**Low-inertia AC servo motor, 100 mm flange**

**Who needs it and why**
- Builders of packaging and assembly machines, for horizontal axes that start and stop constantly.
- They have 480 V class drives in a cabinet and want one cable per motor.

**Performance**
- 3.39 N m at stall, 7.82 N m peak, 6000 rpm, 1.86 kW.
- Rotor inertia below 1 kg cm².
- Absolute position kept with power off: 18 bits a turn, 4096 turns.
- No holding brake.

**Shaft load**
- 500 N radial at mid-extension and 150 N axial toward the motor.
- Bearing life of 10,000 h at that load and top speed.

**Must fit**
- IEC 60072 FF100 face: pilot 80 j6, at most 3 mm high; four M6 screws on a 100 mm circle.
- Shaft 16 j6 × 40 mm, key 5 × 5 × 25 mm, M5 centre thread.
- M23 hybrid plug for power and data. The outlet turns by hand through at least 290°.

**Size and mass**
- At most 105 mm wide with the plug off.
- At most 95 mm from shaft axis to the highest point, with the cable plugged in.
- At most 195 mm behind the mounting face, with the outlet turned any way and the plug off.
- Below 4 kg.

**Environment**
- Dusty halls up to 40 °C, IP50. The motor is bolted to a metal plate that carries heat away.
- Customers with splashes must be able to add a shaft seal from the front.
- The shaft must arrive undamaged.

**Volume and cost**
- 20,000 a year.
- Factory cost of at most 190 euros, position sensor and connector included.

**Design reasoning**

## What the ratings ask

At 6000 rpm, 1.86 kW is 1860 / 628 = 2.96 N m, so stall torque sets the winding and peak torque the current limit.

The radial load acts 20 mm in front of the mounting face. With bearing centres 15.5 and 106 mm behind it, the front bearing carries 500 × 126 / 90.5 = 696 N and the rear one 196 N.

## Rotor: long or fat

Torque goes with diameter² × length, and inertia with diameter⁴ × length.

| Rotor diameter | Length for equal torque | Result |
|---|---|---|
| 30 mm | 80 mm | Motor grows by 29 mm; the outlet reaches 206 mm, over 195 |
| 37.5 mm | 51 mm | Chosen |
| 48 mm | 31 mm | Inertia about 1.2 kg cm², over 1 |

The chosen rotor has about 0.27 kg cm² in its cores, 0.30 in its magnets and 0.30 in the shaft and the rest. At stall the gap carries 3.39 / 0.01875 = 181 N over 6,010 mm², or 30 kPa.

Eight poles face twelve teeth across a 0.5 mm running gap. This pairing cogs every 15°, so the rotor has two cores turned 7.5° against each other. Each sheet's notch lies 3.75° off its poles. Turning one core over on the common key gives the whole angle with one stamping.

A magnet pulls outward with 0.0064 × 0.017 × 628² = 43 N at top speed. A 0.25 mm glass band backs up the adhesive.

## Winding twelve separate teeth

A one-piece core has to be wound through its slot openings, which are 1.6 mm at the bore. That leaves hardly any room for a needle around 0.83 mm wire. Separate teeth are wound from outside, 60 turns each, then close into a ring by tongue and groove.

Four coils in series make a phase. I estimate 0.78 N m per ampere rms, still to be tested. Stall torque then takes 3.39 / 0.78 = 4.35 A, and peak torque 10 A rms or 14 A crest. A drive limit of 20 A crest, which the power header and its plug bear, leaves room for saturation. Voltage between leads at 6000 rpm is 0.78 × 628 / √3 = 283 V with warm magnets and about 320 V with cold ones. The winding's drop under load comes on top and has to be worked out against the drive's 480 V.

Current density is 4.35 / 0.442 = 9.8 A/mm², so the heat needs a solid path. Filled epoxy buries the coil ends and shuts the slots. The ring of teeth is shrunk into the housing 0.15 mm tight. At 110 °C aluminium outgrows steel by about 80 × 11×10⁻⁶ × 90 = 0.08 mm, which leaves 0.07 mm, or 0.04 mm in the widest H7 bore.

The coils have 24 ends, or 480,000 a year. Lacing and sleeving them by hand works against the cost aim. A four-layer board drops over 24 pins and joins them in star.

## A housing without draft

The housing is 88.5 mm across flats round an 80 mm bore, so its flats are 4.25 mm thick. A casting with 1.5° of draft over 99 mm would lose 2.6 mm of that at one end. An extrusion has no draft, and it brings the corner reliefs that clear the M6 heads. It needs only sawing, boring, tapping, reaming and paint, which also serves the cost aim.

## Holding the shaft hot and cold

The front bearing is a 6204, rated about 12.7 kN: (12,700 / 696)³ million turns is 16,900 h at 6000 rpm. A slimmer 6004 at 9.4 kN gives about 6,800 h and fails.

It locates the shaft, so heat moves the drive end little. The 6202 at the rear floats against a 60 N wave spring. The spring works against the 150 N thrust, and the 90 N left over is 0.13 of 696 N, under the 0.19 or so from which thrust shortens a 6204's life.

Seated straight in aluminium, the front ring would loosen by about 0.05 mm at 110 °C. A steel sleeve grows with the ring, and its bore is finished after shrinking. It is shrunk 0.1 mm into the flange; 0.05 mm of that is left at 110 °C, and 0.02 mm at the worst tolerances. The bearing goes in from the front and sits 8.5 mm back. That leaves 7.65 mm between the sleeve's mouth and the circlip for a 20 × 47 × 7 seal.

At the shaft's 16 mm shoulder, bending is 500 × 20 / 402 = 25 MPa. Peak torque adds 7,820 / 804 = 10 MPa of shear. The circlip groove has 21 MPa of bending. Even a notch factor of 4 for the sharp corner makes only 100 MPa, and heat-treated 42CrMo4 endures about 400 MPa.

## Encoder, outlet and leads

The encoder is bought. Its 1:3 cone is drawn into the shaft by one screw, and a spring plate of 3 N/mm lets the frame grow by 0.1 mm, which loads its bearings with 0.3 N.

A straight M23 outlet with its plug would stand well over 95 mm high. An angled swivel unit puts the plug's axis 71.5 mm above the shaft.

Power leads go half round one side of the encoder and the data cable half round the other, each through a clip on a post. Their 70 to 80 mm of free length lets the cover lift off and lie beside the motor. The earth lead has its own screw on the shield.

## Pieces and how they are made

| Piece | Material | Process | What it asks of the shape |
|---|---|---|---|
| Front flange | A356 | Gravity die-cast, turned, drilled | Sound thick plate, 1.2 mm left for machining |
| Bearing sleeve | S355 | Turned | One chucking for bore and groove |
| Housing | 6063-T6 | Extruded, bored | Constant section |
| Rear shield, encoder cover | A380 | Die-cast, machined | Draft; one slide for the connector's pad |
| Stator sheets, 12 × 146 | M270-35A, 0.35 mm | Stamped, bonded | Thin for 400 Hz |
| Rotor sheets, 2 × 17 | DC01, 1.5 mm | Stamped, bonded | Steady flux, so plain sheet serves |
| Tooth caps, retaining rings | PPS-GF40 | Moulded | Draft, flat parting |
| Slot liners, separators | Card 0.25 mm, of class H aramid paper | Die-cut | Liners 2.5 mm beyond the pack, separators 7 mm |
| Wiring board | FR4 | Etched | Notch that fits one way |
| Shaft | 42CrMo4 | Turned, milled, ground | Steps falling from the middle |
| Balance rings | 6061-T6 | Turned | Metal to drill away |
| Cover gasket | FKM | Die-cut | 1 mm in a 0.8 mm bed |
| Shaft cap | TPE | Moulded | Stretches off its core |
| Labels | PET | Die-cut | Flat, self-adhesive |

Bearings, circlips, magnets, encoder, connector, plugs, keys, pins and screws are bought.

## Putting it together and opening it again

1. Bond, cap, line and wind each tooth. Close the ring and peg a retaining ring on each end.
2. Heat the housing to 180 °C, lower the stator in, solder the board on, and pot.
3. Press rings and cores on the shaft. Bond the magnets, wind the band, balance, and press on the rear bearing.
4. Fit sleeve, front bearing and rotor to the flange, then guide the rotor into the stator.
5. Screw on the shield, then the encoder. Connect the leads with the cover lying alongside, and close it.

The shield has its own four screws, so the motor stays together with the cover off. The encoder comes out by one central screw and two plate screws.

## Check against the brief

| Target | Verdict |
|---|---|
| 3.39 and 7.82 N m, 6000 rpm, 1.86 kW | To be tested; estimated winding temperature 120 °C at full power in a 40 °C hall |
| Inertia below 1 kg cm² | Met, about 0.9 |
| 500 N, 150 N | Shaft stress met, 100 of about 400 MPa; the sleeve's hold when hot to be tested |
| Bearing life 10,000 h | Fatigue life met, 16,900 h at the front; grease life to be tested |
| Flange, shaft and plug sizes | Met: pilot 80 j6 × 2.9 mm, M6 holes on 100 mm, shaft 16 j6 × 40 mm, key 5 × 5 × 25 mm, M5, M23 hybrid |
| Position feedback | Met by the bought unit, 18 bits × 4096 turns |
| Outlet turns 290° | Met, 325° |
| Width 105 mm | Met, 93.9 mm over the flange's lobes |
| Height 95 mm | Met, about 86 mm with a 28 mm plug |
| 195 mm behind the face | Met, about 177 mm at the worst angle of the outlet |
| Below 4 kg | Met, 3.56 kg |
| IP50 | To be tested; O-rings and gasket are squeezed 20% |
| Optional seal, shipping protection | Met: 7.65 mm of room for a 7 mm seal, and shaft cap |
| 190 euros | Not costed; separate teeth, board and extruded housing serve it. Piece prices at 20,000 a year have to be added up |

Open before release:
- Only the sleeve's shrink fit holds thrust toward the rear. If it slips when hot, the flange needs a stop behind the sleeve.
- The housing runs at about 100 °C at full power, so it carries hot-surface labels. The motor's mounting instructions must also demand a touch guard on the machine where hands can reach it. Before release, the winding temperature has to be tested with that guard on. Machine builders must be asked whether they can fit it; their answer isn't in yet.
- Without power the shaft coasts. The mounting instructions must therefore demand machine doors that stay locked until the axis stands still, in a power cut too, wherever a hand could reach it sooner. The builders haven't agreed to such locks either.
- The housing has only 1.1 mm of metal outside its front M4 threads where they come nearest the flats. Whether it bears the tightening has to be worked out; if not, the screws move inward.

design.py (build123d, millimetres) builds the pieces and their assembly, and ends with product, the parts list, where each made piece names the folder of its shop programs. Its other words: bodies: what moves as one, the first standing still; joins: how the copies of a body hold; joints: a tree, each at 0 in the pose drawn; holds_by: the pair that keeps a setting, or hand, or load; loose: taken away before the rest moves; flexible: thin and springy; stops: copies that meet at the end of a range; cables: drawn only; order: each copy with the way it comes from, and how far; show: about six seconds of the product at work; stands: false if it is held, hung or bolted down; mounted: what a wall, door or bench holds; in_place: wound, tied or threaded where it sits; carries: the load of its use; yearly: how many are made in a year; spec: the ratings, loads, sizes and flows of such a product; drives: what moves each axis; tolerances: datums, sizes and fits that matter, by piece. Part 1 of 3:

FILE: design.py
"""Low-inertia AC servo motor: 100 mm frame, two magnet stacks, 3.39 N m, 6000 rpm, 480 V class.

Stations ending in _Z run along the shaft from the mounting face to the rear; y points to the connector.
"""
import math

from build123d import *


# ---- Castings
STOCK, FLANGE_STOCK = 0.5, 1.2  # left on faces that are machined: pressure and gravity die castings
DRAFT = 1.5  # outside
CORE_DRAFT = 3
LEAD_IN = 0.5
SPIGOT_PLAY = 0.01  # H7 on h6: the spigots are drawn at the middle of their band

# ---- Front flange: IEC 60072 FF100 face, pilot 80 j6
FLANGE = 89.4
FLANGE_T = 9.9
FLANGE_CORNER = 5
PILOT = 80
PILOT_H = 2.9
BOLT_CIRCLE = 100
BOLT_HOLE = 7
SCREW_CIRCLE = 95
BODY_SCREW_ANGLES = (60, 150, 240, 330)
COVER_SCREW_OUT, COVER_SCREW_ACROSS = 40, 24  # the lower two
FRONT_DOWEL_ANGLE, REAR_DOWEL = 120, (16.5, -40.5)
DOWEL, DOWEL_L = 3, 10
DOWEL_OUT, DOWEL_ROOM = 3, 0.4  # beyond the housing, into a blind hole
DOWEL_DRILL, DOWEL_TIGHT, DOWEL_SLIP = 2.8, 2.98, 3.1
LOBE_R = 5.8
COUNTERBORE, COUNTERBORE_DEPTH = 7.5, 7.5
M4_CLEAR, HOLE_CHAMFER = 4.5, 0.4
SEAT_MOUTH = 1.5  # chamfer that leads the optional shaft seal in
FRONT_HUB, FRONT_HUB_END_Z = 60, 24.5
FRONT_SHOULDER, FLANGE_WEB_Z = 41, 2
SLEEVE_OD, SLEEVE_SHRINK = 53, 0.1  # the steel bearing seat, sized once it is shrunk in: it still holds the rotor's thrust at 110 C
LIP_BORE, LIP_T = 47.2, 2  # the flange's lip, which the sleeve stops on
FLANGE_RIBS, FLANGE_RIB = 8, 4.5
SPIGOT_L, SPIGOT_WALL = 6, 3.5
CORD, FRONT_SEAL, REAR_SEAL = 1.5, 75, 77  # O-rings on both spigots, squeezed 20%
SEAL_GROOVE_W, SEAL_GROOVE_DEPTH, SEAL_GROOVE_AT = 2, 1.2, 2

# ---- Stator housing
HOUSING = 88.5
HOUSING_END_Z = 109
HOUSING_L = HOUSING_END_Z - FLANGE_T
RELIEF, RELIEF_R = 28.5, 6.5  # corner reliefs, from the axis: room for the mounting bolts
GROOVE_FROM, GROOVE_TO, GROOVE_ROOT = 9.8, 18.5, (40, 15.4)
FRONT_BORE = 78
PORT_THREAD, PORT_DEPTH = 12, 15
SHIELD_THREAD, SHIELD_DRILL = 9, 11

# ---- Stator: 12 wound teeth
TEETH = 12
STATOR_OD, STATOR_BORE = 80, 38.5
SHEET, SHEETS = 0.35, 146  # thin, low-loss sheet: 400 Hz at top speed
STATOR_Z, STACK = 35, SHEET * SHEETS
STATOR_END_Z = STATOR_Z + STACK
SHRINK_FIT = 0.15  # the free ring of teeth over the bore; into the housing at 180 C, and still 0.07 tight with the housing at 110 C
RING_SQUEEZE = 0.025  # the teeth stand so far inside their free ring: 0.1 of the fit lies at their backs, and 0.05 in their joints
STATOR_PIN_L, STATOR_PIN_TIP, STATOR_PIN_Z, BACK_GROOVE_X = 5, 38.85, 80, 38.7  # one pin clocks the teeth, a second the board
TOOTH_W, TIP_W = 5.8, 8.4
TIP_X, YOKE_X = 20.5, 34.5  # the slot's two ends, along the tooth
TONGUE_AT, TONGUE_R = 37.6, 1
PEG_AT, PEG_ANGLE, PEG_HOLE, PEG_L = 37.9, 7.5, 1.5, 4
CAP_PEG_X, CAP_PEG, CAP_PEG_L, TIP_LUG_W, TIP_LUG_L = 35.7, 1.4, 3, 0.7, 2
LINER_T, LINER_OUT, LINER_FLAP = 0.25, 2.5, 5  # both flaps fold over the coil, and the separator laps them
SADDLE_H, SADDLE_R = 4, 1.5
INNER_WALL_T, INNER_WALL_H = 1.1, 7
OUTER_WALL_R, OUTER_WALL_W, OUTER_WALL_H, POST_H = 37, 14, 10, 12
WIRE_SLOT_Y, WIRE_SLOT_W = 2.2, 1.4
SLOT_PLAY = 0.1  # between a separator and the next tooth's flaps
SEPARATOR_FROM, SEPARATOR_TO, SEPARATOR_L = 21.3, 35.5, 65
TURNS, WIRE = 60, 0.75  # 0.834 over the enamel at most; the 51 mm2 beside a tooth have room for 71 turns
TERMINAL_X, TERMINAL_Y, TERMINAL_D, TERMINAL_L, TERMINAL_DEPTH = 35.6, 4.4, 1, 8, 3
TERMINAL_TIGHT, BARB_W, BARB_H, BARB_L = 0.01, 0.12, 0.04, 1.5  # the brittle cap is hardly stretched: four swaged barbs cut into it
RING_ID, RING_OD, RING_T = 74.2, 77.5, 4
BOARD_OD, BOARD_ID, BOARD_T, BOARD_HOLE = 79, 45, 1.6, 1.4
BOARD_Z = STATOR_END_Z + POST_H
BOARD_TOP_Z = BOARD_Z + BOARD_T
HEADER_Y, HEADER_PITCH, HEADER_PIN = -26, 5, 1
HEADER_W, HEADER_D, HEADER_R, HEADER_H = 14.5, 6, 1.5, 16  # both headers stand through the shield
POWER_PLUG_H, CONTACT_D, CONTACT_IN = 11, 2.4, 6  # the plug goes through a hole of 15
PLUG_GRIP = 0.04
SENSOR_AT, SENSOR_ANGLE, SENSOR_HEADER_ANGLE = 25, 120, 135
SENSOR_PITCH, SENSOR_PIN, SENSOR_HOLE = 2, 0.5, 0.8
RESIN_FRONT_Z, RESIN_HUB_Z, RESIN_END_Z, RESIN_ROOM = 22, 25, 102, 1  # the potting, which leaves room round both hubs

# ---- Rotor: 8 poles in two stacks
POLES, STACKS = 8, 2
CORE_OD, CORE_BORE = 31, 22
MAGNET_T, MAGNET_ARC = 3, 38
ROTOR_OD = CORE_OD + 2 * MAGNET_T
CORE_SHEET, CORE_SHEETS = 1.5, 17  # the flux in the rotor is steady, so plain sheet serves
STACK_L = CORE_SHEET * CORE_SHEETS
ROTOR_END_Z = STATOR_Z + STACKS * STACK_L
SKEW = 360 / math.lcm(TEETH, POLES) / STACKS  # half a cogging period; the cores lie back to back on one key
CORE_KEY_W, CORE_KEY_L, CORE_KEY_DEPTH = 3, 36, 1.8  # DIN 6885 A
CORE_KEY_Z = ROTOR_END_Z - CORE_KEY_L / 2
CORE_NOTCH_W, CORE_NOTCH_DEPTH = 3.05, 1.4
BAND_T = 0.25
BALANCE_OD, BALANCE_T, BALANCE_CHAMFER = 36, 3, 0.4
BALANCE_BORE = CORE_BORE - 0.03  # aluminium: still 0.045 tight at 110 C
CORE_PRESS = 0.04

# ---- Bearings, sealed, clearance C3, polyurea grease for 160 C: bore, outside, width, inner ring's rim, outer ring's land
FRONT_BEARING, FRONT_BEARING_Z = (20, 47, 14, 28.6, 39), 8.5  # 6204
REAR_BEARING, REAR_BEARING_Z = (15, 35, 11, 21.4, 28.6), 100.5  # 6202
FRONT_SEAT, REAR_SEAT = FRONT_BEARING[1] - 0.01, REAR_BEARING[1] + 0.01  # K6 in steel, H6 slides
CREEP_RING, CREEP_RING_Z = 34, 106  # an O-ring in the rear seat keeps the ring from creeping and the wave spring from dropping out
FRONT_SHOULDER_Z = FRONT_BEARING_Z + FRONT_BEARING[2]
WAVE_Z = REAR_BEARING_Z + REAR_BEARING[2]
JOURNAL_PRESS = 0.01  # k5
BORE_CLIP_T, BORE_CLIP_OD = 1.75, 49.5  # bevelled ring for a 47 bore: it wedges the outer ring against its shoulder, with no end float
WEDGE_ANGLE, WEDGE_FROM = 15, 46.2
BORE_CLIP_GROOVE, BORE_CLIP_ROOM = 50.4, 0.3  # deeper and wider than the ring, for its take-up
SHAFT_CLIP_T, SHAFT_CLIP_GROOVE, SHAFT_CLIP_SLOT = 1.2, 19, 1.3  # DIN 471, 20
WAVE_OD, WAVE_ID, WAVE_T, WAVE_H = 34.6, 29, 0.4, 1.7

# ---- Shaft: IEC 60072 end 16 j6 x 40, key DIN 6885 A, centre thread DIN 332 M5
SHAFT_D, SHAFT_OUT = 16, 40
SEAL_LAND = 19.95  # 20 h11 for the optional seal 20 x 47 x 7; its flat face at z = 0 stops the hub
COLLAR, REAR_NECK, STUB = 25, 19, 13
SHAFT_END_Z = 116.5
KEY_W, KEY_L, KEY_DEPTH, KEY_Z = 5, 25, 3, -22.5
KEYWAY_TIGHT = 0.03  # P9
KEY_ANGLE = 35
END_THREAD, END_HOLE, CENTRE_D = 12.5, 16, 7
TAPER_D, TAPER_L, TAPER = 9, 7.5, 1 / 3  # the encoder's 1:3 cone
TAPER_END_D = TAPER_D - TAPER_L * TAPER
TAPER_ROOM, DRAW_THREAD, DRAW_HOLE = 1.5, 19, 22

# ---- Rear shield
SHIELD_T = 4.5
SHIELD_END_Z = HOUSING_END_Z + SHIELD_T
SHIELD_WEB = 3
REAR_HUB, REAR_HUB_Z, REAR_HUB_END_Z, REAR_HUB_HOLE = 42, 100, 116, 24
SEAT_FLOOR_Z = WAVE_Z + WAVE_H
SHIELD_RIB, SHIELD_RIB_H, SHIELD_RIB_ANGLES = 3, 5, (0, 45, 90, 180, 225, 315)
SHIELD_SCREW_OUT, SHIELD_SCREW_ACROSS = 38.5, 22.5  # its own four screws, under the cover
M3_CLEAR, SHIELD_COUNTERBORE, SHIELD_SCREW_SEAT = 3.4, 6, 2.3
RIM_W, RIM_H, RIM_PLAY = 2, 3, 0.25
WINDOW_FROM = 21.8
WINDOWS = ((270, 17, 30.5), (SENSOR_HEADER_ANGLE, 10.5, 28.7))  # for the two headers: angle, width, outer end
BOSS_D, BOSS_END_Z = 8, 119
WING_SCREW_AT, EARTH_AT, EARTH_ANGLE = 23.5, 30, 35
BOSS_THREAD, BOSS_HOLE = 7.3, 8.4
LOCK_WASHER_OD, LOCK_WASHER_T = 7, 1.2  # DIN 7980, M4
CLIP_BOSS_D, CLIP_AT, CLIP_Z = 6.5, 30.5, 132  # posts that hold the leads well clear of the cover's joint
POWER_CLIP_ANGLE, POWER_BUNDLE, DATA_CLIP_ANGLE, DATA_CABLE = 315, 4.4, 212, 3
CLIP_W, CLIP_T, CLIP_REACH = 6, 0.8, 7

# ---- Encoder cover; its sections are right halves from top to bottom, (x, y, radius)
GASKET_T, GASKET_GAP, GASKET_ROOM = 1, 0.8, 0.5
GASKET_BED = [(30, 48, 0), (30, 28.7, 0), (48, 10.7, 0), (48, -30, 0), (28.7, -30, 0), (10.7, -48, 0)]  # leaves a foot under each screw
COVER_Z = SHIELD_END_Z
COVER_LIP, LIP_DRAFT = 3.4, 0.15
COVER_END_Z, BODY_L = 148.5, 156.2
RIDGE_X, RIDGE_R, RIDGE_ANGLE = 35.4, 1.5, 10  # between the two scallops; it leaves the relief's arc at this angle
SCALLOP_FRONT = [(35.6, 19.6, 7), (HOUSING / 2 - LIP_DRAFT, 17, 2)]  # room for a cover screw
COVER_REAR = [(25.3, 43.6, 4.5), (25.3, 28.6, 8), (31.8, 25.8, 2), (33.5, 18.6, 7), (40.5, 15.3, 2),
              (40.5, -18.3, 4), (27, -23.5, 8), (25, -31.8, 2), (18.3, -33.5, 7), (15.3, -40.5, 2)]  # the underside
ROOM_FRONT = [(25, 41, 6), (25, 28, 6), (41, 12, 5), (41, -25, 6), (28, -25, 6), (12, -41, 5)]
ROOM_REAR = [(22.6, 40.2, 5), (22.6, 27, 6), (38, 11.6, 5), (38, -17.3, 5), (25.5, -21.5, 6), (11.6, -38, 5)]
COVER_WALL = 2.5
DOME = 52
PAD, PAD_CORNER, PAD_Y, PAD_Z = 26, 2.4, 46.5, 135
PAD_SCREWS, PAD_HOLE, PAD_BLEND = 21.2, 19, 2.2
BUSH_BORE, BUSH_OD, BUSH_L, BUSH_FLANGE, BUSH_FLANGE_T, BUSH_PLAY = 16, 18, 10, 21, 1, 0.2  # plugs and lug go through it
PAD_THREAD, PAD_DRILL = 6.8, 7.6

# ---- Encoder
ENCODER_D, ENCODER_L, WING_T = 36, 31, 0.3
PLATE_BORE, PLATE_HUB, PLATE_GAP = 15, 19, 1  # only the spring plate's hub is fast to the body
STUD_AT, STUD_D, STUD_HEAD, STUDS = 8.5, 1.2, 1.8, 4  # peened over it
LEAF_W, LEAF_GAP, LEAF_ROOT, PLATE_FRAME, PLATE_FRAME_W = 0.8, 1.2, 4, (29, 31), 3.5
WING_W, WING_L = 14, 8
ENCODER_Z = BOSS_END_Z + WING_T
DRAW_SCREW_Z = 145
SOCKET_Z, DATA_SOCKET_ANGLE, SENSOR_SOCKET_ANGLE = 134, 248, 162
SOCKET_W, SOCKET_D, SOCKET_DEPTH, SOCKET_WALL = 6, 3, 3, 1

# ---- Connector: M23 x 1 hybrid receptacle; heights from its base, lengths from its swivel
SWIVEL_ANGLE, SWIVEL_RANGE, STOP_ANGLE = 7, 325, 315
BASE_H, BASE_SEAT, COLLAR_H = 6.2, 2, 8
BARREL_H, HOOD_D, NECK_D, BACK_D = 25, 25.6, 24.4, 27
HOOD_FRONT, MOUTH = 21.5, 40.5
INSERT_D, INSERT_BACK, INSERT_FACE = 19.4, 10, 29
SWIVEL_D, SLEEVE_SEAT, ELBOW_BORE = 23.2, 19.6, 17
FACET_ANGLE, FACET_FRONT, FACET_BACK = 42, 0.1, 1.6  # the hood's shoulders are flattened toward its back
POWER_PINS = ((-5.8, -0.3), (2.9, 4.9), (5.8, -0.3), (-2.9, 4.9))  # U, V, W, earth
DATA_PINS = ((0, -6.8), (3.4, -5.6))
EMPTY_CAVITIES = ((-3.4, -5.6), (-1.7, -2.4), (1.7, -2.4))

# ---- Shipping cap and labels
CAP_WALL, CAP_ROOT_D, CAP_TIP_D, CAP_SKIRT_D = 1.3, 21.2, 18.6, 30
CAP_GRIP, CAP_GRIP_END_Z = (15.3, 15.6), -20  # its bore is stretched over 20 mm of the shaft
CAP_FLARE_Z, CAP_FLARE_D = -5, 22.8  # it widens over the shaft's shoulder
CAP_END_Z, CAP_RIM_Z = -43.5, 5.5
CAP_RIB_W, CAP_RIB_ROOT, CAP_RIB_TIP = 8, 13.9, 12.6
LABEL_L, LABEL_W, LABEL_T, LABEL_Z = 35, 19, 0.2, 85
PLATE_L, PLATE_W, PLATE_Z = 64, 44, 71

AXIS_H = SCREW_CIRCLE / 2 * math.sin(math.radians(BODY_SCREW_ANGLES[0])) + LOBE_R
UP = (Align.CENTER, Align.CENTER, Align.MIN)
DOWN = (Align.CENTER, Align.CENTER, Align.MAX)


def slope(degrees):
    return math.tan(math.radians(degrees))


def polar(radius, degrees):
    return radius * math.cos(math.radians(degrees)), radius * math.sin(math.radians(degrees))


def on_screw_circle(*angles):
    return [polar(SCREW_CIRCLE / 2, a) for a in angles]


def outline(corners, plane=Plane.XY):
    """A sketch through corners (x, y) or (x, y, radius)."""
    points, ends = [Vector(*c[:2]) for c in corners], []
    for k, corner in enumerate(corners):
        here, radius = points[k], corner[2] if len(corner) == 3 else 0
        back, on = (points[k - 1] - here).normalized(), (points[(k + 1) % len(points)] - here).normalized()
        half = math.radians(back.get_angle(on)) / 2
        reach = radius / math.tan(half)
        crown = here + (back + on).normalized() * (radius / math.sin(half) - radius) if radius else None
        ends.append((here + back * reach, crown, here + on * reach))
    with BuildSketch(plane) as sketch:
        with BuildLine():
            for k, (start, crown, end) in enumerate(ends):
                Line(ends[k - 1][2], start)
                if crown is not None:
                    ThreePointArc(start, crown, end)
        make_face()
    return sketch.sketch


def section(*corners):
    """Half a section (radius, z), to be revolved about z."""
    return outline(corners, Plane.XZ)


def both_sides(half):
    """The corners of a symmetric outline, from those of its right half."""
    return half + [(-x, y, r) for x, y, r in reversed(half)]


def sector(inner, outer, middle, arc):
    with BuildSketch() as sketch:
        Circle(outer)
        Circle(inner, mode=Mode.SUBTRACT)
        Polygon((0, 0), polar(2 * outer, middle - arc / 2), polar(2 * outer, middle + arc / 2), align=None, mode=Mode.INTERSECT)
    return sketch.sketch


def drilled(d, depth, mouth=0.0):
    """Section of a blind hole from z = 0 down, with the drill's point."""
    return section((0, 0), (d / 2 + mouth, 0), *([(d / 2, -mouth)] if mouth else []), (d / 2, -depth), (0, -depth - d / 2 * slope(20)))


def tapped_hole(d, pitch, thread, depth):
    with BuildPart() as hole:
        revolve(drilled(d - pitch, depth), Axis.Z)
        Cylinder(d / 2, thread, align=DOWN)
    return hole.part


def spigot_profile(bore, root, way):
    """Corners of a spigot with its O-ring groove, from its root at z = root to its tip."""
    r, floor = (bore - SPIGOT_PLAY) / 2, bore / 2 - SEAL_GROOVE_DEPTH
    steps = [(r, 0), (r, SEAL_GROOVE_AT), (floor, SEAL_GROOVE_AT), (floor, SEAL_GROOVE_AT + SEAL_GROOVE_W), (r, SEAL_GROOVE_AT + SEAL_GROOVE_W), (r, SPIGOT_L - LEAD_IN), (r - LEAD_IN, SPIGOT_L)]
    return [(x, root + way * z) for x, z in steps]


def frame_quarter(less=0.0):
    """The body's square from top to side, with its relieved corner."""
    half, relief = HOUSING / 2 - less, RELIEF - less
    return [(relief, half, 2.5 - less), (relief, relief, RELIEF_R + less), (half, relief, 1.6 - less)]


def frame_corners(less=0.0, groove=()):
    quarter = [*frame_quarter(less), *groove]
    return both_sides(quarter + [(x, -y, r) for x, y, r in reversed(quarter)])


def cover_front_corners():
    """The lower quarter is the upper one turned a right angle."""
    top, (wall, floor, radius), _ = frame_quarter(LIP_DRAFT)
    turn = floor + radius - radius * slope(45 - RIDGE_ANGLE / 2)
    quarter = [top, (wall, turn, radius), (RIDGE_X, turn - (RIDGE_X - wall) * slope(RIDGE_ANGLE), RIDGE_R), *SCALLOP_FRONT]
    return both_sides(quarter + [(y, -x, r) for x, y, r in quarter])


def mouth_corners(less=0.0):
    """The cover's mouth; less moves its walls inward."""
    bevel = less * slope(22.5)
    moves = [(-less, -less, -less), (-less, -bevel, less), (-less, -bevel, -less), (-less, less, -less), (-bevel, less, less), (-bevel, less, -less)]
    return both_sides([(x + dx, y + dy, r + dr) for (x, y, r), (dx, dy, dr) in zip(ROOM_FRONT, moves)])


# ======================================================================== housing parts
def flange_outline():
    with BuildSketch() as sketch:
        RectangleRounded(FLANGE, FLANGE, FLANGE_CORNER)
        corners = sketch.vertices()
        with Locations(*on_screw_circle(*BODY_SCREW_ANGLES)):
            Circle(LOBE_R)
        fillet([v for v in sketch.vertices() if corners.sort_by_distance(v)[0].distance_to(v) > 1 and max(abs(v.X), abs(v.Y)) < FLANGE / 2 + 0.01], 5)
    return sketch.sketch


def ribbed_room(corners, angles, width, floor, height, radius):
    """A ring-shaped core of that section, less the ribs that rise by height from its floor, with all edges there rounded."""
    inner, outer = corners[0][0], corners[1][0]
    with BuildPart() as room:
        revolve(section(*corners), Axis.Z)
        with BuildSketch(Plane.XY.offset(floor)):
            with Locations(*[Location(polar((inner + outer) / 2, a), a) for a in angles]):
                Rectangle(outer - inner + 4, width)
        extrude(amount=height, taper=CORE_DRAFT, mode=Mode.SUBTRACT)
        fillet([e for e in room.edges() if min(abs(v.Z - floor) for v in e.vertices()) < 0.01], radius)
    return room.part


SLEEVE_Z = LIP_T - PILOT_H


def flange_casting():
    stock = FLANGE_STOCK
    front, back, tip, floor = -PILOT_H - stock, FLANGE_T + stock, FLANGE_T + SPIGOT_L + stock, SLEEVE_Z + stock
    seat, lip, spigot, hub, inside = SLEEVE_OD / 2 - stock, LIP_BORE / 2 - stock, FRONT_BORE / 2 + stock, FRONT_HUB / 2, FRONT_BORE / 2 - SPIGOT_WALL
    room = [(hub, FLANGE_WEB_Z), (inside - 0.3, FLANGE_WEB_Z), (inside + 0.8, FRONT_HUB_END_Z), (hub - 1, FRONT_HUB_END_Z)]
    with BuildPart() as casting:
        extrude(Plane.XY.offset(-stock) * flange_outline(), back + stock, taper=DRAFT)
        revolve(section((0, front), (PILOT / 2 + stock - 0.2, front), (PILOT / 2 + stock, -stock, 1.5), (PILOT / 2 + 3, -stock), (PILOT / 2 + 3, back), (spigot + 0.1, back, 1.5), (spigot - 0.2, tip),
                        (hub + 1, tip), (hub + 1, FRONT_HUB_END_Z), (0, FRONT_HUB_END_Z)), Axis.Z)
        add(ribbed_room(room, range(0, 360, 360 // FLANGE_RIBS), FLANGE_RIB, FLANGE_WEB_Z, FLANGE_T - FLANGE_WEB_Z, 1.5), mode=Mode.SUBTRACT)
        revolve(section((0, front), (lip - 0.2, front), (lip, floor), (seat + 0.2 - (FRONT_HUB_END_Z - floor) * slope(DRAFT), floor, 1.2), (seat + 0.2, FRONT_HUB_END_Z), (0, FRONT_HUB_END_Z)), Axis.Z, mode=Mode.SUBTRACT)
    return casting.part


PILOT_PROFILE = [(PILOT / 2 - 0.8, -PILOT_H), (PILOT / 2, -PILOT_H + 0.8), (PILOT / 2, 0)]
MOUTH_PROFILE = [(LIP_BORE / 2 + SEAT_MOUTH, -PILOT_H), (LIP_BORE / 2, -PILOT_H + SEAT_MOUTH), (LIP_BORE / 2, SLEEVE_Z)]
HUB_BORE_PROFILE = [(SLEEVE_OD / 2, SLEEVE_Z), (SLEEVE_OD / 2, FRONT_HUB_END_Z - LEAD_IN), (SLEEVE_OD / 2 + LEAD_IN, FRONT_HUB_END_Z)]


def make_front_flange():
    far, tip = FLANGE, FLANGE_T + SPIGOT_L
    with BuildPart() as flange:
        add(flange_casting())
        revolve(section((0, -5), (0, -PILOT_H), *PILOT_PROFILE, (far, 0), (far, -5)), Axis.Z, mode=Mode.SUBTRACT)
        revolve(section((0, -PILOT_H), *MOUTH_PROFILE, *HUB_BORE_PROFILE, (0, FRONT_HUB_END_Z)), Axis.Z, mode=Mode.SUBTRACT)
        revolve(section((far, FLANGE_T), *spigot_profile(FRONT_BORE, FLANGE_T, 1), (FRONT_HUB / 2 + 3, tip), (FRONT_HUB / 2 + 3, tip + 2), (far, tip + 2)), Axis.Z, mode=Mode.SUBTRACT)
        with PolarLocations(BOLT_CIRCLE / 2, 4, 45):
            Cylinder(BOLT_HOLE / 2, FLANGE_T, align=UP, mode=Mode.SUBTRACT)
            Cone(BOLT_HOLE / 2 + HOLE_CHAMFER, BOLT_HOLE / 2, HOLE_CHAMFER, align=UP, mode=Mode.SUBTRACT)
        with Locations(*on_screw_circle(*BODY_SCREW_ANGLES)):
            Cylinder(M4_CLEAR / 2, FLANGE_T, align=UP, mode=Mode.SUBTRACT)
            Cylinder(COUNTERBORE / 2, COUNTERBORE_DEPTH, align=UP, mode=Mode.SUBTRACT)
            Cone(COUNTERBORE / 2 + HOLE_CHAMFER, COUNTERBORE / 2, HOLE_CHAMFER, align=UP, mode=Mode.SUBTRACT)
        with Locations((*FRONT_DOWEL, FLANGE_T)):  # slip fit on the dowel
            Cylinder(DOWEL_SLIP / 2, DOWEL_OUT + DOWEL_ROOM, align=DOWN, mode=Mode.SUBTRACT)
    return flange.part


def wedge(d):
    """The point (radius, z) of the bore circlip's bevel, and of its groove's, at that diameter."""
    return d / 2, FRONT_BEARING_Z - BORE_CLIP_T + (d - WEDGE_FROM) / 2 * slope(WEDGE_ANGLE)


FRONT_SEAT_PROFILE = [(FRONT_SEAT / 2 + 0.3, SLEEVE_Z), (FRONT_SEAT / 2, SLEEVE_Z + 0.3), (FRONT_SEAT / 2, FRONT_SHOULDER_Z), (FRONT_SHOULDER / 2, FRONT_SHOULDER_Z), (FRONT_SHOULDER / 2, FRONT_HUB_END_Z)]
SLEEVE_PROFILE = [((SLEEVE_OD + SLEEVE_SHRINK) / 2 - less, z) for less, z in ((LEAD_IN, SLEEVE_Z), (0, SLEEVE_Z + LEAD_IN), (0, FRONT_HUB_END_Z))]


def make_bearing_sleeve():
    wall = FRONT_BEARING_Z + BORE_CLIP_ROOM
    with BuildPart() as sleeve:
        revolve(section(*FRONT_SEAT_PROFILE, *reversed(SLEEVE_PROFILE)), Axis.Z)
        revolve(section(wedge(WEDGE_FROM), wedge(BORE_CLIP_GROOVE), (BORE_CLIP_GROOVE / 2, wall), (WEDGE_FROM / 2, wall)), Axis.Z, mode=Mode.SUBTRACT)
    return sleeve.part


HOUSING_CORNERS = frame_corners(groove=[(HOUSING / 2, GROOVE_TO, 0.5), (*GROOVE_ROOT, 1.5), (HOUSING / 2, GROOVE_FROM, 0.5)])
SEAT_Z = STATOR_Z - FLANGE_T
HOUSING_BORE_PROFILE = [(STATOR_OD / 2 + LEAD_IN, HOUSING_L), (STATOR_OD / 2, HOUSING_L - 1), (STATOR_OD / 2, SEAT_Z), (FRONT_BORE / 2, SEAT_Z), (FRONT_BORE / 2, 1), (FRONT_BORE / 2 + LEAD_IN, 0)]
DOWEL_DEPTH = DOWEL_L - DOWEL_OUT
COVER_SCREWS = [(COVER_SCREW_OUT, COVER_SCREW_ACROSS), (-COVER_SCREW_OUT, COVER_SCREW_ACROSS), (-COVER_SCREW_ACROSS, -COVER_SCREW_OUT), (COVER_SCREW_ACROSS, -COVER_SCREW_OUT)]
SHIELD_SCREWS = [(SHIELD_SCREW_ACROSS, SHIELD_SCREW_OUT), (-SHIELD_SCREW_ACROSS, SHIELD_SCREW_OUT), (-SHIELD_SCREW_OUT, -SHIELD_SCREW_ACROSS), (SHIELD_SCREW_OUT, -SHIELD_SCREW_ACROSS)]
FRONT_DOWEL = polar(SCREW_CIRCLE / 2, FRONT_DOWEL_ANGLE)
STATOR_PINS_Z = (STATOR_PIN_Z, BOARD_Z + BOARD_T / 2)


def make_stator_housing():
    with BuildPart() as housing:
        extrude(outline(HOUSING_CORNERS), HOUSING_L, dir=(0, 0, 1))
        revolve(section((0, HOUSING_L), *HOUSING_BORE_PROFILE, (0, 0)), Axis.Z, mode=Mode.SUBTRACT)
        for z, turn, screws, dowel in ((0, 180, on_screw_circle(*BODY_SCREW_ANGLES), FRONT_DOWEL), (HOUSING_L, 0, COVER_SCREWS, REAR_DOWEL)):
            with Locations(*[Location((x, y, z), (turn, 0, 0)) for x, y in screws]):
                add(tapped_hole(4, 0.7, PORT_THREAD, PORT_DEPTH), mode=Mode.SUBTRACT)
            with Locations(Location((*dowel, z), (turn, 0, 0))):
                add(tapped_hole(DOWEL_TIGHT, DOWEL_TIGHT - DOWEL_DRILL, DOWEL_DEPTH, DOWEL_DEPTH + 1.5), mode=Mode.SUBTRACT)  # reamed tight for the dowel
        with Locations(*[(x, y, HOUSING_L) for x, y in SHIELD_SCREWS]):
            add(tapped_hole(3, 0.5, SHIELD_THREAD, SHIELD_DRILL), mode=Mode.SUBTRACT)
        with Locations(*[Location((0, 0, z - FLANGE_T), (90, 0, 0)) for z in STATOR_PINS_Z]):  # for the stator's pins, under the rating plate
            Cylinder(DOWEL_TIGHT / 2, HOUSING, align=UP, mode=Mode.SUBTRACT)
    return housing.part


WING_BOSSES = [(-WING_SCREW_AT, 0), (WING_SCREW_AT, 0)]
EARTH_BOSS = polar(EARTH_AT, EARTH_ANGLE)
CLIP_BOSSES = [polar(CLIP_AT, angle) for angle in (POWER_CLIP_ANGLE, DATA_CLIP_ANGLE)]


def shield_casting():
    """z = 0 is the face that meets the housing."""
    hub_front, hub_end, boss_end = (z - HOUSING_END_Z for z in (REAR_HUB_Z, REAR_HUB_END_Z, BOSS_END_Z))
    web, tip, floor = SHIELD_T - SHIELD_WEB, -SPIGOT_L - STOCK, SEAT_FLOOR_Z - HOUSING_END_Z - STOCK
    spigot, inside, hub, seat = STATOR_OD / 2 + STOCK, STATOR_OD / 2 - SPIGOT_WALL, REAR_HUB / 2, REAR_SEAT / 2 - STOCK
    with BuildPart() as casting:
        loft([outline(frame_corners(), Plane.XY.offset(-STOCK)), outline(frame_corners(LIP_DRAFT), Plane.XY.offset(SHIELD_T))])
        revolve(section((0, 0), (spigot + 2, 0), (spigot + 2, -STOCK), (spigot + 0.1, -STOCK, 0.8), (spigot - 0.2, tip), (hub + 1, tip), (hub + 1, hub_front - STOCK), (0, hub_front - STOCK)), Axis.Z)
        room = [(hub + 0.1, web), (inside - 0.2, web), (inside + 0.5, hub_front - STOCK), (hub - 0.4, hub_front - STOCK)]
        add(ribbed_room(room, SHIELD_RIB_ANGLES, SHIELD_RIB, web, -SHIELD_RIB_H, 1), mode=Mode.SUBTRACT)
        loft([outline(mouth_corners(less), Plane.XY.offset(z)) for less, z in ((RIM_PLAY, SHIELD_T), (RIM_PLAY + 0.25, SHIELD_T + RIM_H))])  # the rim that locates cover and gasket
        loft([outline(mouth_corners(less), Plane.XY.offset(z)) for less, z in ((RIM_W + 0.5, SHIELD_T), (RIM_W + 0.25, SHIELD_T + RIM_H))], mode=Mode.SUBTRACT)
        revolve(section((0, web), (hub + 1, web), (hub + 1, SHIELD_T), (hub - 0.6, SHIELD_T, 0.8), (hub - 0.9, hub_end), (0, hub_end)), Axis.Z)
        for places, r, top in (([*WING_BOSSES, EARTH_BOSS], BOSS_D / 2, boss_end + STOCK), (CLIP_BOSSES, CLIP_BOSS_D / 2, CLIP_Z - HOUSING_END_Z + STOCK)):
            root = r + 0.1 + (top - SHIELD_T) * slope(DRAFT)
            with BuildPart(mode=Mode.PRIVATE) as boss:
                revolve(section((0, SHIELD_T - 1), (root + 1, SHIELD_T - 1), (root + 1, SHIELD_T), (root, SHIELD_T, 0.8), (r, top), (0, top)), Axis.Z)
            with Locations(*places):
                add(boss.part)
        revolve(section((0, hub_front - STOCK), (seat + 0.2, hub_front - STOCK), (seat - 0.3, floor, 0.8), (REAR_HUB_HOLE / 2, floor), (REAR_HUB_HOLE / 2 + 0.3, hub_end), (0, hub_end)), Axis.Z, mode=Mode.SUBTRACT)
        with BuildSketch(Plane.XY.offset(web)):
            for angle, width, end in WINDOWS:
                with Locations(Location(polar((WINDOW_FROM + end) / 2, angle), angle)):
                    RectangleRounded(end - WINDOW_FROM, width, 1.5)
        extrude(amount=SHIELD_WEB, taper=-5, mode=Mode.SUBTRACT)
    return casting.part


REAR_SEAT_PROFILE = [(r, z - HOUSING_END_Z) for r, z in ((REAR_SEAT / 2 + LEAD_IN, REAR_HUB_Z), (REAR_SEAT / 2, REAR_HUB_Z + LEAD_IN), (REAR_SEAT / 2, SEAT_FLOOR_Z), (REAR_HUB_HOLE / 2 - 1, SEAT_FLOOR_Z))]


def make_rear_shield():
    far, hub_front, boss_end = FLANGE, REAR_HUB_Z - HOUSING_END_Z, BOSS_END_Z - HOUSING_END_Z
    with BuildPart() as shield:
        add(shield_casting())
        revolve(section((far, 0), *spigot_profile(STATOR_OD, 0, -1), (REAR_HUB / 2 + 3, -SPIGOT_L), (REAR_HUB / 2 + 3, hub_front), (0, hub_front), (0, hub_front - 2), (far, hub_front - 2)), Axis.Z, mode=Mode.SUBTRACT)
        revolve(section((0, hub_front), *REAR_SEAT_PROFILE, (0, REAR_SEAT_PROFILE[-1][1])), Axis.Z, mode=Mode.SUBTRACT)
        with Locations((0, 0, CREEP_RING_Z - HOUSING_END_Z)):
            Cylinder(REAR_BEARING[1] / 2 + SEAL_GROOVE_DEPTH, SEAL_GROOVE_W, mode=Mode.SUBTRACT)
        with Locations(*[(x, y, CLIP_Z - HOUSING_END_Z) for x, y in CLIP_BOSSES]):
            Cylinder(CLIP_BOSS_D, 2, align=UP, mode=Mode.SUBTRACT)
            add(tapped_hole(3, 0.5, BOSS_THREAD, BOSS_HOLE), mode=Mode.SUBTRACT)
        with Locations((0, 0, boss_end)):
            with Locations(*WING_BOSSES, EARTH_BOSS):
                Cylinder(BOSS_D, 2, align=UP, mode=Mode.SUBTRACT)
            with Locations(*WING_BOSSES):
                add(tapped_hole(3, 0.5, BOSS_THREAD, BOSS_HOLE), mode=Mode.SUBTRACT)
            with Locations(EARTH_BOSS):
                Cylinder(2, boss_end, align=DOWN, mode=Mode.SUBTRACT)  # M4, through
        with Locations(*COVER_SCREWS):
            Cylinder(M4_CLEAR / 2, SHIELD_T, align=UP, mode=Mode.SUBTRACT)
        with Locations(*SHIELD_SCREWS):
            Cylinder(M3_CLEAR / 2, SHIELD_T, align=UP, mode=Mode.SUBTRACT)
            with Locations((0, 0, SHIELD_SCREW_SEAT)):
                Cylinder(SHIELD_COUNTERBORE / 2, SHIELD_T + RIM_H, align=UP, mode=Mode.SUBTRACT)
        with Locations(REAR_DOWEL):
            Cylinder(DOWEL_SLIP / 2, DOWEL_OUT + DOWEL_ROOM, align=UP, mode=Mode.SUBTRACT)
    return shield.part


def make_cover_gasket():
    with BuildPart() as gasket:
        with BuildSketch():
            add(outline(both_sides(GASKET_BED)))
            offset(amount=-GASKET_ROOM, kind=Kind.INTERSECTION)
            add(outline(frame_corners()), mode=Mode.INTERSECT)
            add(outline(mouth_corners()), mode=Mode.SUBTRACT)
        extrude(amount=GASKET_T, dir=(0, 0, 1))
    return gasket.part


PAD_PLANE = Plane((0, PAD_Y, PAD_Z - COVER_Z), x_dir=(-1, 0, 0), z_dir=(0, 1, 0))


def cover_skin():
    """The cover's outside, solid; z = 0 is its feet."""
    end, dome = COVER_END_Z - COVER_Z, BODY_L - COVER_Z
    with BuildPart() as skin:
        loft([outline(cover_front_corners(), Plane.XY.offset(COVER_LIP)), outline(both_sides(COVER_REAR), Plane.XY.offset(end))])
        loft([outline(frame_corners(), Plane.XY.offset(-STOCK)), outline(frame_corners(LIP_DRAFT), Plane.XY.offset(COVER_LIP))])
        revolve(section((0, end - 1), (DOME / 2 + 2, end - 1), (DOME / 2 + 2, end), (DOME / 2, end, 1), (DOME / 2 - 1, dome, 3), (0, dome)), Axis.Z)
        blend = [(PAD_BLEND * (1 - run), COVER_REAR[0][1] - PAD_Y - 0.1 + PAD_BLEND * (1 - rise)) for run, rise in (polar(1, a) for a in (0, 22, 45, 68, 90))]
        for spread, depth in [(-0.1, STOCK), *blend]:  # the pad flows into the top at its front and sides
            with BuildSketch(PAD_PLANE.offset(depth)):
                with Locations((0, -spread / 2)):
                    RectangleRounded(PAD + 2 * spread + 0.2, PAD + spread + 0.1 + (STOCK - depth) * 2 * slope(CORE_DRAFT), PAD_CORNER + spread / 2)
        loft(ruled=True)
    return skin.part


def cover_room():
    end, dome = COVER_END_Z - COVER_Z - COVER_WALL, BODY_L - COVER_Z - COVER_WALL
    with BuildPart() as room:
        mouth = [outline(mouth_corners(less), Plane.XY.offset(z)) for less, z in ((0, -STOCK), (LIP_DRAFT, COVER_LIP))]  # upright, for the shield's rim
        loft([*mouth, outline(both_sides(ROOM_REAR), Plane.XY.offset(end))], ruled=True)
        fillet(room.faces().sort_by(Axis.Z)[-1].edges(), 1)
        revolve(section((0, end), (DOME / 2 - COVER_WALL + 0.2, end), (DOME / 2 - COVER_WALL - 0.8, dome, 1.5), (0, dome)), Axis.Z)
        with BuildSketch(Plane.XY.offset(end)):  # ribs that keep the connector's threads blind
            with Locations(*[(side * PAD_SCREWS / 2, PAD_Y - PAD_DRILL + 1.7) for side in (-1, 1)]):
                RectangleRounded(6, 9, 2)
        extrude(amount=COVER_LIP + 1.5 - end, taper=1.3, mode=Mode.SUBTRACT)
    return room.part


def pad_core():
    """The leads' way through the pad, with a step for the bush's flange."""
    step, seat = BUSH_FLANGE_T + BUSH_PLAY, BUSH_FLANGE / 2 + BUSH_PLAY
    with BuildPart() as core:
        with Locations(PAD_PLANE.offset(-step)):
            Cone(seat, seat + 0.1, step + STOCK, align=UP)
            Cone(BUSH_OD / 2 + BUSH_PLAY / 2, PAD_HOLE / 2, BUSH_L, align=DOWN)
    return core.part


def cover_casting():
    with BuildPart() as casting:
        add(cover_skin())
        add(cover_room(), mode=Mode.SUBTRACT)
        add(pad_core(), mode=Mode.SUBTRACT)
    return casting.part


def make_encoder_cover():
    with BuildPart() as cover:
        add(cover_casting())
        Box(2 * FLANGE, 2 * FLANGE, 2, align=DOWN, mode=Mode.SUBTRACT)
        extrude(outline(both_sides(GASKET_BED)), GASKET_GAP, dir=(0, 0, 1), mode=Mode.SUBTRACT)
        with Locations(*COVER_SCREWS):
            Cylinder(M4_CLEAR / 2, COVER_LIP, align=UP, mode=Mode.SUBTRACT)
        with Locations(PAD_PLANE):
            Box(2 * PAD, 2 * PAD, 2, align=UP, mode=Mode.SUBTRACT)
            with GridLocations(PAD_SCREWS, PAD_SCREWS, 2, 2):
                add(tapped_hole(3, 0.5, PAD_THREAD, PAD_DRILL), mode=Mode.SUBTRACT)
    return cover.part


# ======================================================================== stator (x runs out along a tooth)
PITCH = 360 / TEETH


def make_stator_lamination():
    with BuildPart() as lamination:
        with BuildSketch() as flat:
            with Locations((-RING_SQUEEZE, 0)):
                add(sector(STATOR_BORE / 2 + RING_SQUEEZE, (STATOR_OD + SHRINK_FIT) / 2, 0, PITCH))
            for side in (-1, 1):  # half a slot on each side
                add(outline([(15, side * TIP_W / 2), (TIP_X, side * TIP_W / 2), (TIP_X, side * TOOTH_W / 2, 2 * LINER_T), (YOKE_X, side * TOOTH_W / 2, 2 * LINER_T), (YOKE_X, side * 15), (15, side * 15)]), mode=Mode.SUBTRACT)
            with Locations(polar(TONGUE_AT, PITCH / 2)):
                Circle(TONGUE_R - 0.02)
            with Locations(polar(TONGUE_AT, -PITCH / 2)):
                Circle(TONGUE_R, mode=Mode.SUBTRACT)
            with Locations(polar(PEG_AT, PEG_ANGLE)):
                Circle(PEG_HOLE / 2, mode=Mode.SUBTRACT)
            with Locations((CAP_PEG_X, 0)):
                Circle(CAP_PEG / 2, mode=Mode.SUBTRACT)
            with Locations((BACK_GROOVE_X, 0)):  # for the stacking fixture and the housing's pin
                RectangleRounded(DOWEL_SLIP, DOWEL_SLIP, 0.3, align=(Align.MIN, Align.CENTER), mode=Mode.SUBTRACT)
        extrude(amount=SHEET)
    return lamination.part


TERMINAL_PAIR = [(TERMINAL_X, side * TERMINAL_Y) for side in (-1, 1)]


def make_tooth_cap():
    with BuildPart() as cap:
        with BuildSketch():  # outer wall: holds the coil, and its middle post carries the board
            Circle(OUTER_WALL_R)
            with Locations((YOKE_X, 0)):
                Rectangle(5, OUTER_WALL_W, align=(Align.MIN, Align.CENTER), mode=Mode.INTERSECT)
        extrude(amount=POST_H, taper=0.7)
        with BuildSketch():  # inner wall: keeps the wire out of the bore
            with Locations((TIP_X - INNER_WALL_T / 2, 0)):
                Rectangle(INNER_WALL_T, TIP_W + 2 * TIP_LUG_W)
        extrude(amount=INNER_WALL_H, taper=0.7)
        saddle = [(-TOOTH_W / 2, 0), (TOOTH_W / 2, 0), (TOOTH_W / 2 - 0.05, SADDLE_H, SADDLE_R), (0.05 - TOOTH_W / 2, SADDLE_H, SADDLE_R)]
        extrude(outline(saddle, Plane.YZ.offset(TIP_X - 0.5)), YOKE_X - TIP_X + 1, dir=(1, 0, 0))
        fillet([e for e in cap.edges(Select.NEW) if e.center().Z > 0.01], LINER_T)
        near, far = WIRE_SLOT_Y - WIRE_SLOT_W / 2, WIRE_SLOT_Y + WIRE_SLOT_W / 2
        slot = [(near, SADDLE_H + 0.5), (far, SADDLE_H + 0.5), (far + 0.1, OUTER_WALL_H), (OUTER_WALL_W, OUTER_WALL_H), (OUTER_WALL_W, POST_H), (near - 0.15, POST_H)]
        for side in (-1, 1):  # slots that take the coil's two ends out of the winding space
            extrude(outline([(side * y, z) for y, z in slot], Plane.YZ.offset(YOKE_X - 1)), 5, dir=(1, 0, 0), mode=Mode.SUBTRACT)
        with Locations(*[(x, y, OUTER_WALL_H) for x, y in TERMINAL_PAIR]):
            Cylinder((TERMINAL_D - TERMINAL_TIGHT) / 2, TERMINAL_DEPTH, align=DOWN, mode=Mode.SUBTRACT)
        with Locations((CAP_PEG_X, 0)):  # a tight peg in the yoke and two lugs astride the tip hold it for winding
            Cone(CAP_PEG / 2 - 0.1, CAP_PEG / 2 + 0.02, CAP_PEG_L, align=DOWN)
        with BuildSketch():
            with Locations(*[(TIP_X - INNER_WALL_T / 2, side * (TIP_W + TIP_LUG_W) / 2) for side in (-1, 1)]):
                Rectangle(INNER_WALL_T, TIP_LUG_W)
        extrude(amount=-TIP_LUG_L, taper=1)
    return cap.part


def make_terminal_pin():
    """Pointed at both ends, to find its holes in cap and board."""
    with BuildPart() as pin:
        Cylinder(TERMINAL_D / 2, TERMINAL_L, align=UP)
        chamfer(pin.edges().filter_by(GeomType.CIRCLE), 0.35)
        with Locations((0, 0, TERMINAL_DEPTH / 2)):
            with PolarLocations(TERMINAL_D / 2, 4):
                Box(2 * BARB_H, BARB_W, BARB_L)
    return pin.part


LINER_L = STACK + 2 * LINER_OUT


def slot_side(x, layers=0):
    """How far from the tooth's flank the outside of the liner's flaps lies at x, less so many layers of paper."""
    return x * slope(PITCH / 2) - TOOTH_W / 2 - ((LINER_T + SLOT_PLAY) / 2 + layers * LINER_T) / math.cos(math.radians(PITCH / 2))


def make_slot_liner():
    """With its flaps folded down. Its back lies on y = 0; the middle of its length is z = 0."""
    t, width = LINER_T, YOKE_X - TIP_X
    (run, rise), (across, down) = polar(LINER_FLAP, PITCH / 2), polar(t, PITCH / 2 - 90)
    tip, yoke = slot_side(TIP_X), slot_side(YOKE_X)
    outside = [(run, tip + rise), (0, tip, 2 * t), (0, 0, 2 * t), (width, 0, 2 * t), (width, yoke, 2 * t), (width - run, yoke - rise)]
    inside = [(width - run + across, yoke - rise + down), (width - t, slot_side(YOKE_X - t, 1), t), (width - t, t, t), (t, t, t), (t, slot_side(TIP_X + t, 1), t), (run + across, tip + rise + down)]
    with BuildPart() as liner:
        extrude(outline(outside + inside), LINER_L / 2, both=True)
    return liner.part


def make_phase_separator():
    with BuildPart() as separator:
        with BuildSketch():
            RectangleRounded(SEPARATOR_TO - SEPARATOR_FROM, SEPARATOR_L, 1)
        extrude(amount=LINER_T)
    return separator.part


def coil_build(x):
    """How thick the winding lies at x."""
    return slot_side(x, 1) - LINER_T


def make_coil():
    """The winding with its two ends, each wrapped round a terminal pin; z = 0 is the middle of the pack."""
    # Its turns are drawn as their envelope
    flank, inner, outer = TOOTH_W / 2 + LINER_T, TIP_X + LINER_T, YOKE_X - LINER_T
    wall_top = STACK / 2 + OUTER_WALL_H
    with BuildPart() as coil:
        with BuildSketch(Plane.YZ.offset(inner), mode=Mode.PRIVATE) as former:
            RectangleRounded(2 * flank, STACK + 2 * SADDLE_H, SADDLE_R)
        side = outline([(inner, flank, LINER_T), (outer, flank, LINER_T), (outer, flank + coil_build(outer), LINER_T), (inner, flank + coil_build(inner), LINER_T)])
        sweep(side, former.sketch.wire())
        for x, y in TERMINAL_PAIR:
            slot, level = (YOKE_X, math.copysign(WIRE_SLOT_Y, y)), wall_top + WIRE
            with BuildLine(mode=Mode.PRIVATE) as way:
                FilletPolyline((*slot, STACK / 2 + SADDLE_H + 1), (*slot, level), (x, y, level), radius=WIRE)
            with BuildSketch(Plane(way.line @ 0), mode=Mode.PRIVATE) as wire:
                Circle(WIRE / 2 - 0.01)
            sweep(wire.sketch, way.line)
            with Locations((x, y, wall_top)):
                Cylinder(TERMINAL_D / 2 + WIRE, 2 * WIRE, align=UP)
                Cylinder(TERMINAL_D / 2, 2 * WIRE, align=UP, mode=Mode.SUBTRACT)
    return coil.part


def make_retaining_ring():
    with BuildPart() as ring:
        Cone(RING_OD / 2, RING_OD / 2 - 0.05, RING_T, align=UP)
        Cone(RING_ID / 2, RING_ID / 2 + 0.05, RING_T, align=UP, mode=Mode.SUBTRACT)
        with PolarLocations(PEG_AT, TEETH):
            Cone(PEG_HOLE / 2 - 0.15, PEG_HOLE / 2 - 0.02, PEG_L, align=DOWN)
    return ring.part


TEETH_AT = [Rot(Z=k * PITCH) for k in range(TEETH)]
TERMINALS = [(tooth * Pos(x, y)).position for tooth in TEETH_AT for x, y in TERMINAL_PAIR]
HEADER_PINS = [(k * HEADER_PITCH, HEADER_Y) for k in (-1, 0, 1)]
SENSOR_LEGS, SENSOR_HEADER_PINS = ([(Rot(Z=angle) * Pos(SENSOR_AT, side * SENSOR_PITCH / 2)).position for side in (-1, 1)] for angle in (SENSOR_ANGLE, SENSOR_HEADER_ANGLE))
SENSOR_Z = STATOR_END_Z + SADDLE_H + coil_build(SENSOR_AT)
LEG_OUT = 1.2  # beyond the board


def make_wiring_board():
    with BuildPart() as board:
        with BuildSketch():
            Circle(BOARD_OD / 2)
            Circle(BOARD_ID / 2, mode=Mode.SUBTRACT)
            with Locations((0, 0.5 - STATOR_PIN_TIP)):  # it passes the housing's pin only with the headers under their windows
                RectangleRounded(DOWEL + 0.4, 4, 0.5, align=(Align.CENTER, Align.MAX), mode=Mode.SUBTRACT)
            with Locations(*TERMINALS, *HEADER_PINS):
                Circle(BOARD_HOLE / 2, mode=Mode.SUBTRACT)
            with Locations(*SENSOR_LEGS, *SENSOR_HEADER_PINS):
                Circle(SENSOR_HOLE / 2, mode=Mode.SUBTRACT)
        extrude(amount=BOARD_T)
    return board.part

def make_power_header():
    with BuildPart() as header:
        with BuildSketch():
            RectangleRounded(HEADER_W, HEADER_D, HEADER_R)
        extrude(amount=HEADER_H)
        with Locations((0, 0.5 - HEADER_D / 2, HEADER_H)):  # the wall that keys and latches the plug
            Box(8, 1, 4, align=UP)
        with GridLocations(HEADER_PITCH, 0, 3, 1):
            Cylinder((HEADER_PIN - TERMINAL_TIGHT) / 2, HEADER_H, align=UP, mode=Mode.SUBTRACT)
    return header.part


def make_header_pin():
    with BuildPart() as pin:
        Cylinder(HEADER_PIN / 2, LEG_OUT + BOARD_T + HEADER_H + CONTACT_IN, align=UP)
        chamfer(pin.edges().filter_by(GeomType.CIRCLE), 0.3)
    return pin.part


def make_power_plug():
    with BuildPart() as plug:
        with BuildSketch():
            RectangleRounded(HEADER_W, HEADER_D, HEADER_R)
        extrude(amount=POWER_PLUG_H)
        with Locations((0, 0.5 - HEADER_D / 2)):
            Box(8.2, 1.2, 4.2, align=UP, mode=Mode.SUBTRACT)
        latch = [(0, 5), (0.3, 5), (0.3, 1), (1.3, 1), (1.3, 6), (2.3, 10), (1.3, 10), (0.5, 6.5), (0, 6.5)]  # on the outer side, where a finger presses it
        extrude(outline([(-HEADER_D / 2 - out, z) for out, z in latch], Plane.YZ), 2, both=True)
        with GridLocations(HEADER_PITCH, 0, 3, 1):
            Cylinder((CONTACT_D - TERMINAL_TIGHT) / 2, POWER_PLUG_H, align=UP, mode=Mode.SUBTRACT)
    return plug.part


def make_plug_contact():
    """A socket for the header's pin, crimped on its lead."""
    with BuildPart() as contact:
        Cylinder(CONTACT_D / 2, POWER_PLUG_H, align=UP)
        Cylinder((HEADER_PIN - TERMINAL_TIGHT) / 2, CONTACT_IN + 1, align=UP, mode=Mode.SUBTRACT)
    return contact.part


def socket_room():
    """What a signal plug fills, with its key, from z = 0 up."""
    with BuildPart() as room:
        Box(SOCKET_W, SOCKET_D, SOCKET_DEPTH, align=UP)
        with Locations((0, SOCKET_D / 2 + 0.25)):
            Box(1.6, 0.5, SOCKET_DEPTH, align=UP)
    return room.part


def make_sensor_header():
    with BuildPart() as header:
        Box(SOCKET_W + 2 * SOCKET_WALL, SOCKET_D + 2 * SOCKET_WALL, HEADER_H + SOCKET_DEPTH, align=UP)
        chamfer(header.edges().filter_by(Axis.Z), 0.6)
        with Locations((0, 0, HEADER_H)):
            add(socket_room(), mode=Mode.SUBTRACT)
        with GridLocations(SENSOR_PITCH, 0, 2, 1):
            Cylinder(SENSOR_PIN / 2, BOARD_T + LEG_OUT, align=DOWN)
    return header.part


def make_thermistor():
    """It hangs from the board by its legs, and lies on the slope of a coil's end."""
    with BuildPart() as thermistor:
        with Locations(Rot(Y=-PITCH / 2)):
            Box(7, 3.6, 1.5, align=UP)
        fillet(thermistor.faces().sort_by(Axis.Z)[-1].edges(), 0.4)
        with Locations((0, 0, 1)):
            with GridLocations(0, SENSOR_PITCH, 1, 2):
                Cylinder(SENSOR_PIN / 2, BOARD_TOP_Z + LEG_OUT - SENSOR_Z - 1, align=UP)
    return thermistor.part


FLIP = Rot(X=180)
STATOR_MIDDLE_Z = STATOR_Z + STACK / 2
STACK_ENDS = (Pos(Z=STATOR_Z) * FLIP, Pos(Z=STATOR_END_Z))
CAPS_AT = [tooth * end for tooth in TEETH_AT for end in STACK_ENDS]
COILS_AT = [tooth * Pos(Z=STATOR_MIDDLE_Z) for tooth in TEETH_AT]
SEPARATORS_AT = [coil * Rot(Z=PITCH / 2) * Pos((SEPARATOR_FROM + SEPARATOR_TO) / 2, (LINER_T - SLOT_PLAY) / 2) * Rot(X=90) for coil in COILS_AT]
RINGS_AT = [Rot(Z=PEG_ANGLE) * end for end in STACK_ENDS]
TERMINALS_AT = [Pos(x, y, STATOR_END_Z + OUTER_WALL_H - TERMINAL_DEPTH) for x, y, _ in TERMINALS]
STATOR_PINS_AT = [Pos(0, -STATOR_PIN_TIP, z) * Rot(X=90) for z in STATOR_PINS_Z]
THERMISTOR_AT = Rot(Z=SENSOR_ANGLE) * Pos(SENSOR_AT, 0, SENSOR_Z)
POWER_HEADER_AT = Pos(0, HEADER_Y, BOARD_TOP_Z)
HEADER_PINS_AT = [Pos(x, y, BOARD_Z - LEG_OUT) for x, y in HEADER_PINS]
SENSOR_HEADER_AT = Rot(Z=SENSOR_HEADER_ANGLE - 90) * Pos(0, SENSOR_AT, BOARD_TOP_Z)


def make_potting():
    """Resin cast round a mandrel: it beds both coil ends and the board, and shuts the slots."""
    # What soaks into the winding and its chinks is left out
    bore, front_hub, rear_hub = STATOR_BORE / 2, FRONT_HUB / 2 + RESIN_ROOM, REAR_HUB / 2 + RESIN_ROOM
    with BuildPart() as resin:
        revolve(section((bore, RESIN_HUB_Z), (front_hub, RESIN_HUB_Z), (front_hub + 0.5, RESIN_FRONT_Z), (FRONT_BORE / 2, RESIN_FRONT_Z), (FRONT_BORE / 2, STATOR_Z), (rear_hub, STATOR_Z), (rear_hub, STATOR_END_Z),
                        (STATOR_OD / 2, STATOR_END_Z), (STATOR_OD / 2, RESIN_END_Z), (rear_hub, RESIN_END_Z), (rear_hub - 0.2, BOARD_Z), (bore, BOARD_Z)), Axis.Z)
        with BuildSketch(Plane.XY.offset(STATOR_MIDDLE_Z)):  # the slots
            RegularPolygon(YOKE_X, TEETH, major_radius=False, rotation=PITCH / 2)
            RegularPolygon(TIP_X, TEETH, major_radius=False, rotation=PITCH / 2, mode=Mode.SUBTRACT)
        extrude(amount=LINER_L / 2, both=True, mode=Mode.SUBTRACT)
        with Locations(*[coil * Pos(TIP_X) for coil in COILS_AT]):  # the teeth's tips
            Box(4, TIP_W, STACK, mode=Mode.SUBTRACT)
        for piece, places in ((make_coil(), COILS_AT), (make_tooth_cap(), CAPS_AT), (make_phase_separator(), SEPARATORS_AT), (make_retaining_ring(), RINGS_AT), (make_wiring_board(), [Pos(Z=BOARD_Z)]),
                              (make_terminal_pin(), TERMINALS_AT), (make_thermistor(), [THERMISTOR_AT]), (make_power_header(), [POWER_HEADER_AT]), (make_header_pin(), HEADER_PINS_AT),
                              (make_sensor_header(), [SENSOR_HEADER_AT]), (make_dowel(STATOR_PIN_L), STATOR_PINS_AT)):
            with Locations(*places):
                add(piece, mode=Mode.SUBTRACT)
    return resin.solids().sort_by(SortBy.VOLUME)[-1]


# ======================================================================== rotor
CORE_SEAT_Z = STATOR_Z - BALANCE_T
CORE_SEAT_END_Z = ROTOR_END_Z + BALANCE_T + 1
SEAL_LAND_END_Z = FRONT_BEARING_Z - SHAFT_CLIP_SLOT / 2
SHAFT_STEPS = [  # diameter, from, to, chamfer at the free end
    (SHAFT_D, -SHAFT_OUT, 0, 1),
    (SEAL_LAND, 0, SEAL_LAND_END_Z, 0.3),
    (FRONT_BEARING[0] + JOURNAL_PRESS, SEAL_LAND_END_Z, FRONT_SHOULDER_Z, 0),
    (COLLAR, FRONT_SHOULDER_Z, CORE_SEAT_Z, 0.3),
    (CORE_BORE + CORE_PRESS, CORE_SEAT_Z, CORE_SEAT_END_Z, 0.8),
    (REAR_NECK, CORE_SEAT_END_Z, REAR_BEARING_Z, 0.3),
    (REAR_BEARING[0] + JOURNAL_PRESS, REAR_BEARING_Z, WAVE_Z + 0.5, 0.4),
    (STUB, WAVE_Z + 0.5, SHAFT_END_Z, 0.5),
]
KEYWAYS = [(SHAFT_D / 2 - KEY_DEPTH, KEY_Z, KEY_L, KEY_W), (CORE_BORE / 2 - CORE_KEY_DEPTH, CORE_KEY_Z, CORE_KEY_L, CORE_KEY_W)]  # floor, middle, length, width


def shaft_profile(stock=None):
    """Corners (radius, z) from the drive end; stock maps a diameter to what is left on it for grinding."""
    corners = []
    for d, start, end, edge in SHAFT_STEPS:
        r = d / 2 + (stock or {}).get(d, 0)
        front = [(r - edge, start), (r, start + edge)] if start <= FRONT_SHOULDER_Z else [(r, start)]
        rear = [(r, end - edge), (r - edge, end)] if end >= CORE_SEAT_Z else [(r, end)]
        for corner in front + rear:
            if not corners or math.dist(corner, corners[-1]) > 0.001:
                corners.append(corner)
    return corners
